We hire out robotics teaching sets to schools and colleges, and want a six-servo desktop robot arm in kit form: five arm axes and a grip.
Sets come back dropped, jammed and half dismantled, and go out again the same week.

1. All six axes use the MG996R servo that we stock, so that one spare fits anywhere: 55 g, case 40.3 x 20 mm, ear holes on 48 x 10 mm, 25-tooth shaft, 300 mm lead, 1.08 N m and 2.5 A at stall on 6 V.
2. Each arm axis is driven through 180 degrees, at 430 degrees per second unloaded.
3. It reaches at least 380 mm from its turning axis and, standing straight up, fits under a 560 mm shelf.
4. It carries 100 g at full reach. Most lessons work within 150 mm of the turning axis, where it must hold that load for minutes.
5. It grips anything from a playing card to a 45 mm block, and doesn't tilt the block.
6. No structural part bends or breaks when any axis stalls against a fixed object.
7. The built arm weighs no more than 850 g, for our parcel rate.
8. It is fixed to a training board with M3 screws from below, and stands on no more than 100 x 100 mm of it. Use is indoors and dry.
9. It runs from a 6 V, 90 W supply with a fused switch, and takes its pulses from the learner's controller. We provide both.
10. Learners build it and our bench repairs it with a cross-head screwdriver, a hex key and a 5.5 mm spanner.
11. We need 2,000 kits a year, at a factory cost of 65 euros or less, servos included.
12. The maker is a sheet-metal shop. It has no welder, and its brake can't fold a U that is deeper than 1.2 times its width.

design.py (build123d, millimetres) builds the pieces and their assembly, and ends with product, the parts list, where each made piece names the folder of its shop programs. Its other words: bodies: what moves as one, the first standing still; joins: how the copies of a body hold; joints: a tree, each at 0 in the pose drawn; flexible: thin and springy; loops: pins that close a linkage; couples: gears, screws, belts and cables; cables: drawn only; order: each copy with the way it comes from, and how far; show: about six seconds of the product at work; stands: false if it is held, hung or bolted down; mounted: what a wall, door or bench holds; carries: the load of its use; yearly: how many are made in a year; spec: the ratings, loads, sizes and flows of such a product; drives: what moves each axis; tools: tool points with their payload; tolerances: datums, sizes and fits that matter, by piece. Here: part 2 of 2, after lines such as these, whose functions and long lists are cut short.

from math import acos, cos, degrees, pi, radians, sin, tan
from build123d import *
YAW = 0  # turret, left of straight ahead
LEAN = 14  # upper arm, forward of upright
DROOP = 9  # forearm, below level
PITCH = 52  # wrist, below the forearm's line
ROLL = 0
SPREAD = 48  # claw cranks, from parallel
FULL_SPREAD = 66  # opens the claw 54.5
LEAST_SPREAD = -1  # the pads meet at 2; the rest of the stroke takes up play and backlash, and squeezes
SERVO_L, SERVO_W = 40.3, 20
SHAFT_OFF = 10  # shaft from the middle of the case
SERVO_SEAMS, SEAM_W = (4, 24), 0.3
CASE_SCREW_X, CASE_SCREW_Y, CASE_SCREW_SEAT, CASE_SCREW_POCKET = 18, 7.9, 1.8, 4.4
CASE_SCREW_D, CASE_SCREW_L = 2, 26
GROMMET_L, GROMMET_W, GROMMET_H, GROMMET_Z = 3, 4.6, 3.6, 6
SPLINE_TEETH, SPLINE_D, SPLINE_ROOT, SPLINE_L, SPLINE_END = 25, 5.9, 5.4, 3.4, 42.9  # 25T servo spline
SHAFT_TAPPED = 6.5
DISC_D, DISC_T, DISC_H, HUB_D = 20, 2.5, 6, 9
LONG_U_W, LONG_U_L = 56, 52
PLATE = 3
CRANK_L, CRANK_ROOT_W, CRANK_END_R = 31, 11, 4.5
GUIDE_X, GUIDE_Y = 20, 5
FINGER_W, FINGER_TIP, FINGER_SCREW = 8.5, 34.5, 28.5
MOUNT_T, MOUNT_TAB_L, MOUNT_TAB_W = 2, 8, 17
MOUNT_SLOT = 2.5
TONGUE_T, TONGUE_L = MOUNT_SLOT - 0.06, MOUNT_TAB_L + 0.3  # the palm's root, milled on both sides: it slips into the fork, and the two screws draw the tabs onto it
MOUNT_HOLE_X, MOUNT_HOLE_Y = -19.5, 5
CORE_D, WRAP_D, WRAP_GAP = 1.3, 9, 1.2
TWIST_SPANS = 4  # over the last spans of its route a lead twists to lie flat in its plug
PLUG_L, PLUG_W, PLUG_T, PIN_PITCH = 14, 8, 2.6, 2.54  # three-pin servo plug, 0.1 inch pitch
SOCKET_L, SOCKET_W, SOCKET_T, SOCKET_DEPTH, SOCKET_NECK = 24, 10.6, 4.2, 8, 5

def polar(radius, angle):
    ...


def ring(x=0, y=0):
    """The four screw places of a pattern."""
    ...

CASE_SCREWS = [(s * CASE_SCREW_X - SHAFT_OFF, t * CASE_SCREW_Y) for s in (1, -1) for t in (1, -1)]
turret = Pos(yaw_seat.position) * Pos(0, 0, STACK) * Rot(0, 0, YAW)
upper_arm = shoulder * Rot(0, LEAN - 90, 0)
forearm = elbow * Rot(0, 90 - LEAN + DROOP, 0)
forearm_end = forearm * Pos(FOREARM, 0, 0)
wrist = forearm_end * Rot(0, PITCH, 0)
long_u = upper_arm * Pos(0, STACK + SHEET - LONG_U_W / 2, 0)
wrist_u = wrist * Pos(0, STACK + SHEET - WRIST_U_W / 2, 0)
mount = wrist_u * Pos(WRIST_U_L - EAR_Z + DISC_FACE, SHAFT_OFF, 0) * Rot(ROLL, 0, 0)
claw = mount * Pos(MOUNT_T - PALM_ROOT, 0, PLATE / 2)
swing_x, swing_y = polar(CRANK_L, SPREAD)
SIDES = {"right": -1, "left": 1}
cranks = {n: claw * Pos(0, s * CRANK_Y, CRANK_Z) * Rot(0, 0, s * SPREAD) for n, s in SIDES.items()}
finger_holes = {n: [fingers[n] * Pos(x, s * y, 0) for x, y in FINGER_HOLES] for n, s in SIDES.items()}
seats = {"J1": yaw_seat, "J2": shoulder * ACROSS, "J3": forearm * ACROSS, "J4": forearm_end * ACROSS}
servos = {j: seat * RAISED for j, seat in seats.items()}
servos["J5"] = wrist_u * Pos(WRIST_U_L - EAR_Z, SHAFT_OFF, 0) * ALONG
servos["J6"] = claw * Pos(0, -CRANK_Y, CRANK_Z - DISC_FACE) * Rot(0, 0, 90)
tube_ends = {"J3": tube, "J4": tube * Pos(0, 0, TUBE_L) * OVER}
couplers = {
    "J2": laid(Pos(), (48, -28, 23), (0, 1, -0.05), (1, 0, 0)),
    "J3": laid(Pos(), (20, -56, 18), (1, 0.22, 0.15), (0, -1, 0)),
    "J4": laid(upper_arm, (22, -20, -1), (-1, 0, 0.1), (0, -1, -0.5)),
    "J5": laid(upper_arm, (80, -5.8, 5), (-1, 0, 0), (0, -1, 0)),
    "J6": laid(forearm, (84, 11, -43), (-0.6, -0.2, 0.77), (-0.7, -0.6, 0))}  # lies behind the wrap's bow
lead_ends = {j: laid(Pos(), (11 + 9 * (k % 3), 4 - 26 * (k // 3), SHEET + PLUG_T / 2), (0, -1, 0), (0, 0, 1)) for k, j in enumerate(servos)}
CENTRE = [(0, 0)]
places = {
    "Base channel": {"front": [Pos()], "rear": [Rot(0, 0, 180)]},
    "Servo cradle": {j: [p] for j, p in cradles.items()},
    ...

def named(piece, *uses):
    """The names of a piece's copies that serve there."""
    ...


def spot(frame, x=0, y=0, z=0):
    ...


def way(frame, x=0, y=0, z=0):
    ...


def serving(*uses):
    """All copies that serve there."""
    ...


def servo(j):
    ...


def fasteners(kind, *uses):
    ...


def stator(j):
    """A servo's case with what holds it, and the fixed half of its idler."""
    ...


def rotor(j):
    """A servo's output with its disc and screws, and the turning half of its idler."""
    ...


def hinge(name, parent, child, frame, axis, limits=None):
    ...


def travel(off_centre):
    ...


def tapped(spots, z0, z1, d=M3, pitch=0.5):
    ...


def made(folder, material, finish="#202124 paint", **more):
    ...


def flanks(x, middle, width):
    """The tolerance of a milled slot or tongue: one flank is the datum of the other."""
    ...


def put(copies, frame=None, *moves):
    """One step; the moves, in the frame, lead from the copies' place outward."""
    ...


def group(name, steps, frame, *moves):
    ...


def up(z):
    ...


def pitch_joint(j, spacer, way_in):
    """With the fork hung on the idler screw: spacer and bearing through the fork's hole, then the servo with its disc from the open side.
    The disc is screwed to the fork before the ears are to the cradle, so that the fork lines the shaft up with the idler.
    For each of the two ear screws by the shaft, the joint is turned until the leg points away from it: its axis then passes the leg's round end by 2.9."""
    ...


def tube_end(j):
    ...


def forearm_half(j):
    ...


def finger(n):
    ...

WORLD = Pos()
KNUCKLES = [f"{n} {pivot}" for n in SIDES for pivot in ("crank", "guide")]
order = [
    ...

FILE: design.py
    put(named("Fibre washer", "J1 ears"), WORLD, up(20)),
    put(fasteners("screw", "J1 ears"), WORLD, up(20)),
    put(fasteners("nut", "J1 ears"), WORLD, up(-5), (0, 60, 0)),
    put(named("Servo disc", "J1"), WORLD, up(10)),
    put(serving("J1 centre"), WORLD, up(10)),
    put(named("Servo cradle", "J2"), WORLD, up(20)),
    put(serving("J1 disc"), WORLD, up(40)),
    put(fasteners("screw", "J2 idler"), seats["J2"], up(60)),
    *group("upper arm", [
        put(named("Long U", "lower")),
        put(named("Long U", "upper"), long_u, (20, 0, 0)),
        put(fasteners("screw", "webs"), long_u, (-80, 0, 0)),
        put(fasteners("nut", "webs"), long_u, (80, 0, 0))], long_u, (0, -8, 0), (50, 0, 0)),
    *pitch_joint("J2", named("Idler shim", "J2"), [(0, -24, 0), (-70, 0, 0)]),
    *group("forearm", [put(["Forearm tube-1"]), *tube_end("J3"), *tube_end("J4"), *forearm_half("J3"), *forearm_half("J4")], forearm, (0, 8, 0), up(50)),
    *pitch_joint("J3", named("Idler shim", "J3"), [(0, -50, 0)]),
    *group("wrist", [
        put(["Wrist U-1"]),
        put(servo("J5"), wrist, (40, 0, 0)),
        put(fasteners("screw", "J5 ears"), wrist, (-80, 0, 0)),
        put(fasteners("nut", "J5 ears"), wrist, (20, 0, 0)),
        put(named("Servo disc", "J5"), wrist, (10, 0, 0)),
        put(serving("J5 centre"), wrist, (10, 0, 0)),
        put(["Claw mount-1"], wrist, (10, 0, 0)),
        put(serving("J5 disc"), wrist, (20, 0, 0))], wrist, (0, -8, 0), (50, 0, 0)),
    *pitch_joint("J4", ["Idler sleeve-1"], [(0, -50, 0)]),
    *group("claw", [
        put(["Palm-1"]),
        put(servo("J6"), claw, up(-30)),
        put(fasteners("screw", "J6 ears"), claw, up(30)),
        put(fasteners("nut", "J6 ears"), claw, up(-40)),
        put(named("Servo disc", "J6"), claw, up(10)),
        put(serving("J6 centre"), claw, up(10)),
        put(["Driven crank-1"], claw, up(10)),
        put(serving("J6 disc"), claw, up(10)),
        put(named("Pivot spacer", "palm"), claw, up(10)),
        put(named("Pivot bush", "palm"), claw, up(10)),
        put(["Following crank-1"], claw, up(10)),
        put(named("Guide link", "right upper", "left upper"), claw, up(10)),
        put(fasteners("screw", "crank", "guides"), claw, up(20)),
        put(fasteners("nut", "crank"), claw, up(-60)),
        *[step for n in SIDES for step in finger(n)],
        put(named("Pivot bush", *SIDES), claw, up(10)),
        put(fasteners("screw", *KNUCKLES), claw, up(20)),
        put(serving("under palm", "under right", "under left"), claw, up(-60)),
        put(named("Guide link", "right lower", "left lower"), claw, up(-60)),
        put(fasteners("nut", "guides", *KNUCKLES), claw, up(-60))], claw, (30, 0, 0)),
    put(fasteners("screw", "mount"), claw, up(20)),
    put(fasteners("nut", "mount"), claw, up(-20)),
    put(named("Lead plug", "ends"), WORLD, up(3), (60, 0, 0)),
    *[step for j, p in reversed(couplers.items()) for step in group(f"{j} coupler", [put(named("Extension socket", f"{j} coupler")), put(named("Lead plug", f"{j} coupler"), p, (-12, 0, 0))], p, up(30))],
    {"put": ["Base tie-1", "End tie-1", "Arm tie-1", "Tube tie-1"], "in_place": "tied"},
]


# The loom: each route is a list of (body, point). The tube's tie and the end tie hold it. The arm's and the base's are loose loops
# that it slides through, so shoulder, elbow and yaw share the slack of all its bows. With the wrist fully raised the roll and grip leads
# need 152 and 219 from their grommets to the tube's tie, and have 176 and 257; fully lowered, the wrist clears the wrap by 3.

def route(body, frame, *points):
    return [(body, spot(frame, *point)) for point in points]


def headings(points):
    spots = [point for _, point in points]
    legs = [b - a for a, b in zip(spots, spots[1:])]
    return [(a / a.dot(a) + b / b.dot(b)).normalized() for a, b in zip(legs[:1] + legs, legs + legs[-1:])]


def flat_lead(start, points, end):
    """Ground, supply and signal, side by side; they leave one (body, frame) and enter another along its x, with ground on the -y side of both."""
    cores = {"#5a2c22 plastic": [], "#d0301f plastic": [], "#f2922a plastic": []}
    points, side = route(*start, (0, 0, 0)) + points + route(*end, (0, 0, 0)), way(start[1], y=1)
    aims = [way(start[1], 1), *headings(points)[1:-1], way(end[1], 1)]
    sides = [side := (side - heading * side.dot(heading)).normalized() for heading in aims]
    twist = side.get_signed_angle(way(end[1], y=1), aims[-1])
    for spans_left, (body, point), heading, side in zip(reversed(range(len(points))), points, aims, sides):
        across = side.rotate(Axis((0, 0, 0), heading), twist * max(0, 1 - spans_left / TWIST_SPANS))
        for k, through in enumerate(cores.values()):
            through.append([body, point + across * (k - 1) * CORE_D, heading])
    return [{"d": CORE_D, "finish": colour, "through": through} for colour, through in cores.items()]


def spiral_wrap(points):
    marks = list(zip(points, headings(points)))
    return [{"d": WRAP_D, "finish": "#1c1d20 plastic", "through": [[a, p + u * WRAP_GAP / 2, u], [b, q - v * WRAP_GAP / 2, v]]} for ((a, p), u), ((b, q), v) in zip(marks, marks[1:])]


trunk = [
    *route("forearm", forearm, (103, 31, -45), (101, 19, -45), (94, 8, -38), (85, -1, -27), (75, -2, -14), (63, 8, -2), (51, 14.5, 3.5), (38, 11, 6), (25, -1, 5)),
    *route("upper arm", upper_arm, (108, -11, -14), (99, -13, -4), (85, -13, 3), (70, -13, 5), (53, -12.5, 5), (36, -10, 6.5), (20, -13, 8)),
    *route("turret", turret, (8, -42, 12)),
    *route("base", WORLD, (9, -48, 75), (5, -58, 57), (7, -61, 38), (13, -54, 22), (28, -46, 18), (40, -37, 19), (40, -12, 19), (43, 12, 21), (47, 29, 20), (43, 45, 21), (30.5, 50, 20), (21, 40, 14), (20, 24, 9))]
OWNERS = {"J1": "base", "J2": "turret", "J3": "forearm", "J4": "forearm", "J5": "wrist", "J6": "palm"}
COUPLER_BODIES = {"J2": "base", "J3": "base", "J4": "upper arm", "J5": "upper arm", "J6": "forearm"}
# From each grommet to the wrap; then the trunk's points at which the lead joins it, leaves it for its coupler, and joins it again
branches = {
    "J1": (route("base", WORLD, (-13, -8, 39), (-13, -24, 35), (-4, -42, 33), (8, -50, 25), (21, -46, 21)), 22, None, None),
    "J2": (route("turret", turret, (41, -21, 14), (38, -34, 15), (22, -37, 15), (9, -32, 15), (-2, -28, 19), (-2, -31, 28), (6, -39, 25)), 16, 22, 24),
    "J3": (route("forearm", forearm, (23, 7, 8), (29, 5, 15), (41, 7, 18), (43, 11, 13)), 7, 19, 23),
    "J4": (route("forearm", forearm_end, (20, 9, -6), (17, 5.5, -15), (6, 10, -21), (-9, 14, -25), (-19, 14, -34)), 2, 15, 17),
    "J5": (route("wrist", wrist, (33, 48, 0), (28, 48, 0), (17, 43, -3))
           + route("forearm", forearm_end, (6, 42, -21), (-5, 43, -22), (-14, 47, -31), (-17, 41, -45)), 0, 11, 14),
    "J6": (route("palm", claw, (-5, 6, -36), (-18, 6, -34))
           + route("wrist", wrist, (68, 42, -31), (61, 54, -29), (50, 62, -24), (37, 60, -19), (30, 50, -16), (20, 45, -9))
           + route("forearm", forearm_end, (-6, 46, -20), (-16, 47, -33), (-20, 41, -44)), 0, 2, 5)}


def lead(j):
    branch, joins, leaves, rejoins = branches[j]
    k, exit_x = list(servos).index(j), SERVO_L / 2 - SHAFT_OFF + GROMMET_L
    bundle = [(body, point + way(Rot(55, 35, 0), *polar(1.8, 60 * k))) for body, point in trunk]
    grommet = OWNERS[j], servos[j] * Pos(exit_x, 0, GROMMET_Z)
    tail, end = route("base", lead_ends[j], (-11, 0, 4)), ("base", lead_ends[j])
    if j not in couplers:
        return flat_lead(grommet, branch + bundle[joins:] + tail, end)
    plug, socket = [(COUPLER_BODIES[j], couplers[j] * Pos(x, 0, 0)) for x in (0, PLUG_L - SOCKET_DEPTH + SOCKET_L)]
    return flat_lead(grommet, branch + bundle[joins:leaves], plug) + flat_lead(socket, bundle[rejoins:] + tail, end)


SERVO = "MG996R standard servo 6 V 2.5 A"
BEARING = "F693ZZ flanged ball bearing 3x8x4"
SHEET_AL, BAR_AL, CAST_AL, BRASS = "aluminium 5052-H32", "aluminium 6061-T6", "aluminium A380", "brass C360"
ANODISED = "#202124 anodised"
AXES = {"J1": "yaw", "J2": "shoulder", "J3": "elbow", "J4": "pitch", "J5": "roll", "J6": "grip"}
STALL = 1.08  # N m, on 6 V
ELBOW_MIDDLE = 30  # the elbow's mid-travel is this far from straight; the others' is straight or upright
AT_WORK = {"shoulder": -15, "elbow": 10, "pitch": 35}  # the claw hangs 140 from the yaw axis, with its tips 5 or more above the board
ABOVE_WORK = {"shoulder": -22, "elbow": 1, "pitch": 36}

product = {
    "name": "Six-servo desktop robot arm",
    "yearly": 2000,
    "pieces": {
        "Base channel": made("base_channel", SHEET_AL),
        "Servo cradle": made("servo_cradle", SHEET_AL),
        "Long U": made("long_u", SHEET_AL),
        "L bracket": made("l_bracket", SHEET_AL),
        "Wrist U": made("wrist_u", SHEET_AL),
        "Forearm tube": made("forearm_tube", BAR_AL, "aluminium"),
        "Tube flange": made("tube_flange", BAR_AL, "aluminium"),
        "Claw mount": made("claw_mount", CAST_AL),
        "Palm": made("palm", CAST_AL),
        "Driven crank": made("driven_crank", SHEET_AL, ANODISED),
        "Following crank": made("following_crank", SHEET_AL, ANODISED),
        "Guide link": made("guide_link", SHEET_AL, ANODISED),
        "Upper finger": made("finger", SHEET_AL, ANODISED),
        "Lower finger": made("finger", SHEET_AL, ANODISED),
        "Pivot bush": made("pivot_bush", BRASS, "brass"),
        "Servo case": {"bought": SERVO, "material": "PA6-GF30", "finish": "#26272b plastic", "grams": 48, "threads": tapped(CASE_SCREWS, SERVO_SEAMS[1], CASE_SCREW_SEAT + CASE_SCREW_L + 1, CASE_SCREW_D, 0.4)},
        "Servo output": {"bought": SERVO, "material": BRASS, "finish": "brass", "grams": 4.6, "threads": tapped(CENTRE, SPLINE_END, SPLINE_END - SHAFT_TAPPED)},
        "Servo screw": {"bought": SERVO, "material": "steel", "finish": "zinc steel", "grams": 0.6, "threads": [{"male": True, "d": CASE_SCREW_D, "pitch": 0.4, "from": [0, 0, 0], "to": [0, 0, -CASE_SCREW_L]}]},
        "Servo disc": {"bought": "25T aluminium disc horn 20 mm, 4 x M3 on 14", "material": BAR_AL, "finish": "aluminium", "threads": tapped(ring(), DISC_H, DISC_H - DISC_T)},
        "Inner ring": {"bought": BEARING, "material": "bearing steel 100Cr6", "finish": "steel", "grams": 0.3},
        "Outer ring": {"bought": BEARING, "material": "bearing steel 100Cr6", "finish": "steel", "grams": 0.7},
        "Idler shim": {"bought": "small washer 3.2x6x0.5", "material": "stainless steel 304", "finish": "steel"},
        "Idler sleeve": {"bought": "round spacer 3.2x6x4.5", "material": BRASS, "finish": "nickel"},
        "Pivot spacer": {"bought": "round spacer 3.2x6x3", "material": BRASS, "finish": "nickel"},
        "Fibre washer": {"bought": "red fibre washer 3.2x7.5x0.8", "material": "phenolic laminate", "finish": "#c8352c plastic"},
        "Spring pin": {"bought": "ISO8752 spring pin 2.5x10", "material": "spring steel", "finish": "blackened steel"},
        **{f"Screw M3x{n}": {"bought": f"ISO7045 M3x{n}", "finish": "zinc steel"} for n in (6, 8, 10, 14)},
        **{f"Button screw M3x{n}": {"bought": f"ISO7380 M3x{n}", "finish": "zinc steel"} for n in (6, 10, 12, 18, 20)},
        "Nut": {"bought": "ISO4032 M3", "finish": "zinc steel"},
        "Lead plug": {"bought": "three-pin servo plug 2.54 mm, 3 A", "material": "PA6", "finish": "#26272b plastic", "grams": 0.5},
        "Extension socket": {"bought": "three-pin servo socket 2.54 mm, 3 A", "material": "PA6", "finish": "#26272b plastic", "grams": 1.2},
        **{f"{where} tie": {"bought": "plastic-coated wire twist tie 2.5 x 100", "material": "steel", "finish": "white plastic", "grams": 0.4, "flexible": True} for where in ("Base", "End", "Arm", "Tube")},
    },
    "bodies": {
        "base": named("Base channel", "front", "rear"),
        "turret": rotor("J1") + stator("J2"),
        "upper arm": rotor("J2") + rotor("J3") + serving("lower", "upper", "webs", "J4 coupler", "J5 coupler") + ["Arm tie-1"],
        "forearm": stator("J3") + stator("J4") + serving("J3 flange", "J4 flange", "J6 coupler") + ["Forearm tube-1", "Idler sleeve-1", "Tube tie-1"]
        + [name for piece in ("L bracket", "Tube flange", "Spring pin") for name in named(piece, "J3", "J4")],
        "wrist": rotor("J4") + stator("J5") + ["Wrist U-1"],
        "palm": rotor("J5") + stator("J6") + serving("mount", "palm", "under palm", "crank", "guides") + ["Claw mount-1", "Palm-1"],
        "right crank": rotor("J6") + ["Driven crank-1"],
        "left crank": ["Following crank-1"],
        **{f"{n} finger": serving(n, f"under {n}", f"{n} tip", f"{n} crank", f"{n} guide") for n in SIDES},
        **{f"{use} link": serving(use) for use in places["Guide link"]},
    },
    "joins": [
        *[[copy, "Forearm tube-1", "press"] for piece in ("Tube flange", "Spring pin") for copy in named(piece, *tube_ends)],
        *[[*serving(f"{j} coupler"), "press"] for j in couplers],
        # In use these six go on the user's pulse board; here they lie in the channel
        *[[plug, "Base channel-1", "rests"] for plug in named("Lead plug", "ends")],
        ["Base tie-1", "Base channel-1", "tie"], ["End tie-1", "Base channel-1", "tie"], ["Arm tie-1", "Long U-1", "tie"], ["Tube tie-1", "Forearm tube-1", "tie"],
    ],
    "joints": [
        hinge("yaw", "base", "turret", turret, (0, 0, 1), travel(YAW)),
        hinge("shoulder", "turret", "upper arm", long_u, (0, 1, 0), travel(LEAN)),
        hinge("elbow", "upper arm", "forearm", long_u * Pos(2 * LONG_U_L, 0, 0), (0, 1, 0), travel(90 - LEAN + DROOP - ELBOW_MIDDLE)),
        hinge("pitch", "forearm", "wrist", wrist_u, (0, 1, 0), travel(PITCH)),
        hinge("roll", "wrist", "palm", mount, (1, 0, 0), travel(ROLL)),
        hinge("grip", "palm", "right crank", cranks["right"], (0, 0, -1), [LEAST_SPREAD - SPREAD, FULL_SPREAD - SPREAD]),
        hinge("left crank", "palm", "left crank", cranks["left"], (0, 0, 1)),
        *[hinge(f"{n} knuckle", f"{n} crank", f"{n} finger", finger_holes[n][0], (0, 0, 1)) for n in SIDES],
        *[hinge(f"{use} guide", "palm", f"{use} link", p[0], (0, 0, 1)) for use, p in places["Guide link"].items()],
    ],
    "loops": [{"between": [f"{use} link", f"{use.split()[0]} finger"], "at": spot(p[0], CRANK_L), "axis": way(claw, z=1)} for use, p in places["Guide link"].items()],
    "couples": [{"follows": "left crank", "drive": "grip", "ratio": 1, "between": ["Following crank-1", "Driven crank-1"]}],
    # Peak is the stall torque on 6 V, of which a servo holds about half for long. The speed is without load, and falls to nothing at stall.
    "drives": [{"joint": name, "by": servo(j)[:2], "rated": STALL / 2, "peak": STALL, "speed": 430, "brake": False} for j, name in AXES.items()],
    "tools": [{"on": "Palm-1", "at": spot(claw, GUIDE_X + swing_x + FINGER_SCREW), "payload_kg": 0.1}],
    # One rail: 6 V, 15 A (six servos stalled at 2.5 A), from the user's supply through a fused switch, which is the stop.
    # Each servo holds its own motor bridge, control chip and feedback potentiometer; there are no brakes, fans or other sensors.
    # J1 yaw: its own lead, to Lead plug-6. J2 shoulder, J3 elbow, J4 pitch, J5 roll and J6 grip: their own leads to Extension socket-1 to -5,
    # and extensions to Lead plug-7 to -11. Each lead is brown ground, red 6 V and orange pulse (500 to 2500 us, 50 Hz), 22 AWG, 3 A.
    # Every plug and socket has brown on pin 1 (its -y side), red on pin 2 and orange on pin 3.
    # Supply, fuse, switch and pulse board are the user's, and no part of the kit.
    # A servo's own lead is 300 long; what a lead has to spare is folded into the wrap and left out here
    "cables": [core for j in servos for core in lead(j)] + spiral_wrap(trunk),
    "tolerances": {"Palm": flanks(MOUNT_HOLE_X, -PLATE / 2, TONGUE_T), "Claw mount": flanks(MOUNT_T + MOUNT_TAB_L / 2, 0, MOUNT_SLOT)},
    "order": order,  # each servo is driven to its joint's angle before its disc goes on the spline
    "carries": [{"on": named("Upper finger", *SIDES), "newtons": 1}],
    "stands": False,
    "mounted": ["Base channel-1", "Base channel-2"],  # it would tip alone, and is screwed to a board through the lower flanges
    "show": [
        {"move": {**ABOVE_WORK, "grip": FULL_SPREAD - SPREAD}, "seconds": 1.1},
        {"move": AT_WORK, "seconds": 0.6},
        {"move": {"grip": -30}, "seconds": 0.5},
        {"move": ABOVE_WORK, "seconds": 0.6},
        {"move": {"yaw": -60, "roll": 90}, "seconds": 1.2},
        {"move": AT_WORK, "seconds": 0.6},
        {"move": {"grip": 0}, "seconds": 0.4},
        {"move": ABOVE_WORK, "seconds": 0.5},
        {"move": {"yaw": 0, "shoulder": 0, "elbow": 0, "pitch": 0, "roll": 0}, "seconds": 1.2},
    ],
    # The watts are those of six stalled servos, and the loads the torque at which each gives way.
    # The grams are those of the pieces; extension leads and spiral wrap add about 25.
    "spec": {"grams": 750, "volts": 6, "watts": 90, "loads": [{"joint": name, "newton_metres": STALL} for name in AXES.values()]},
}
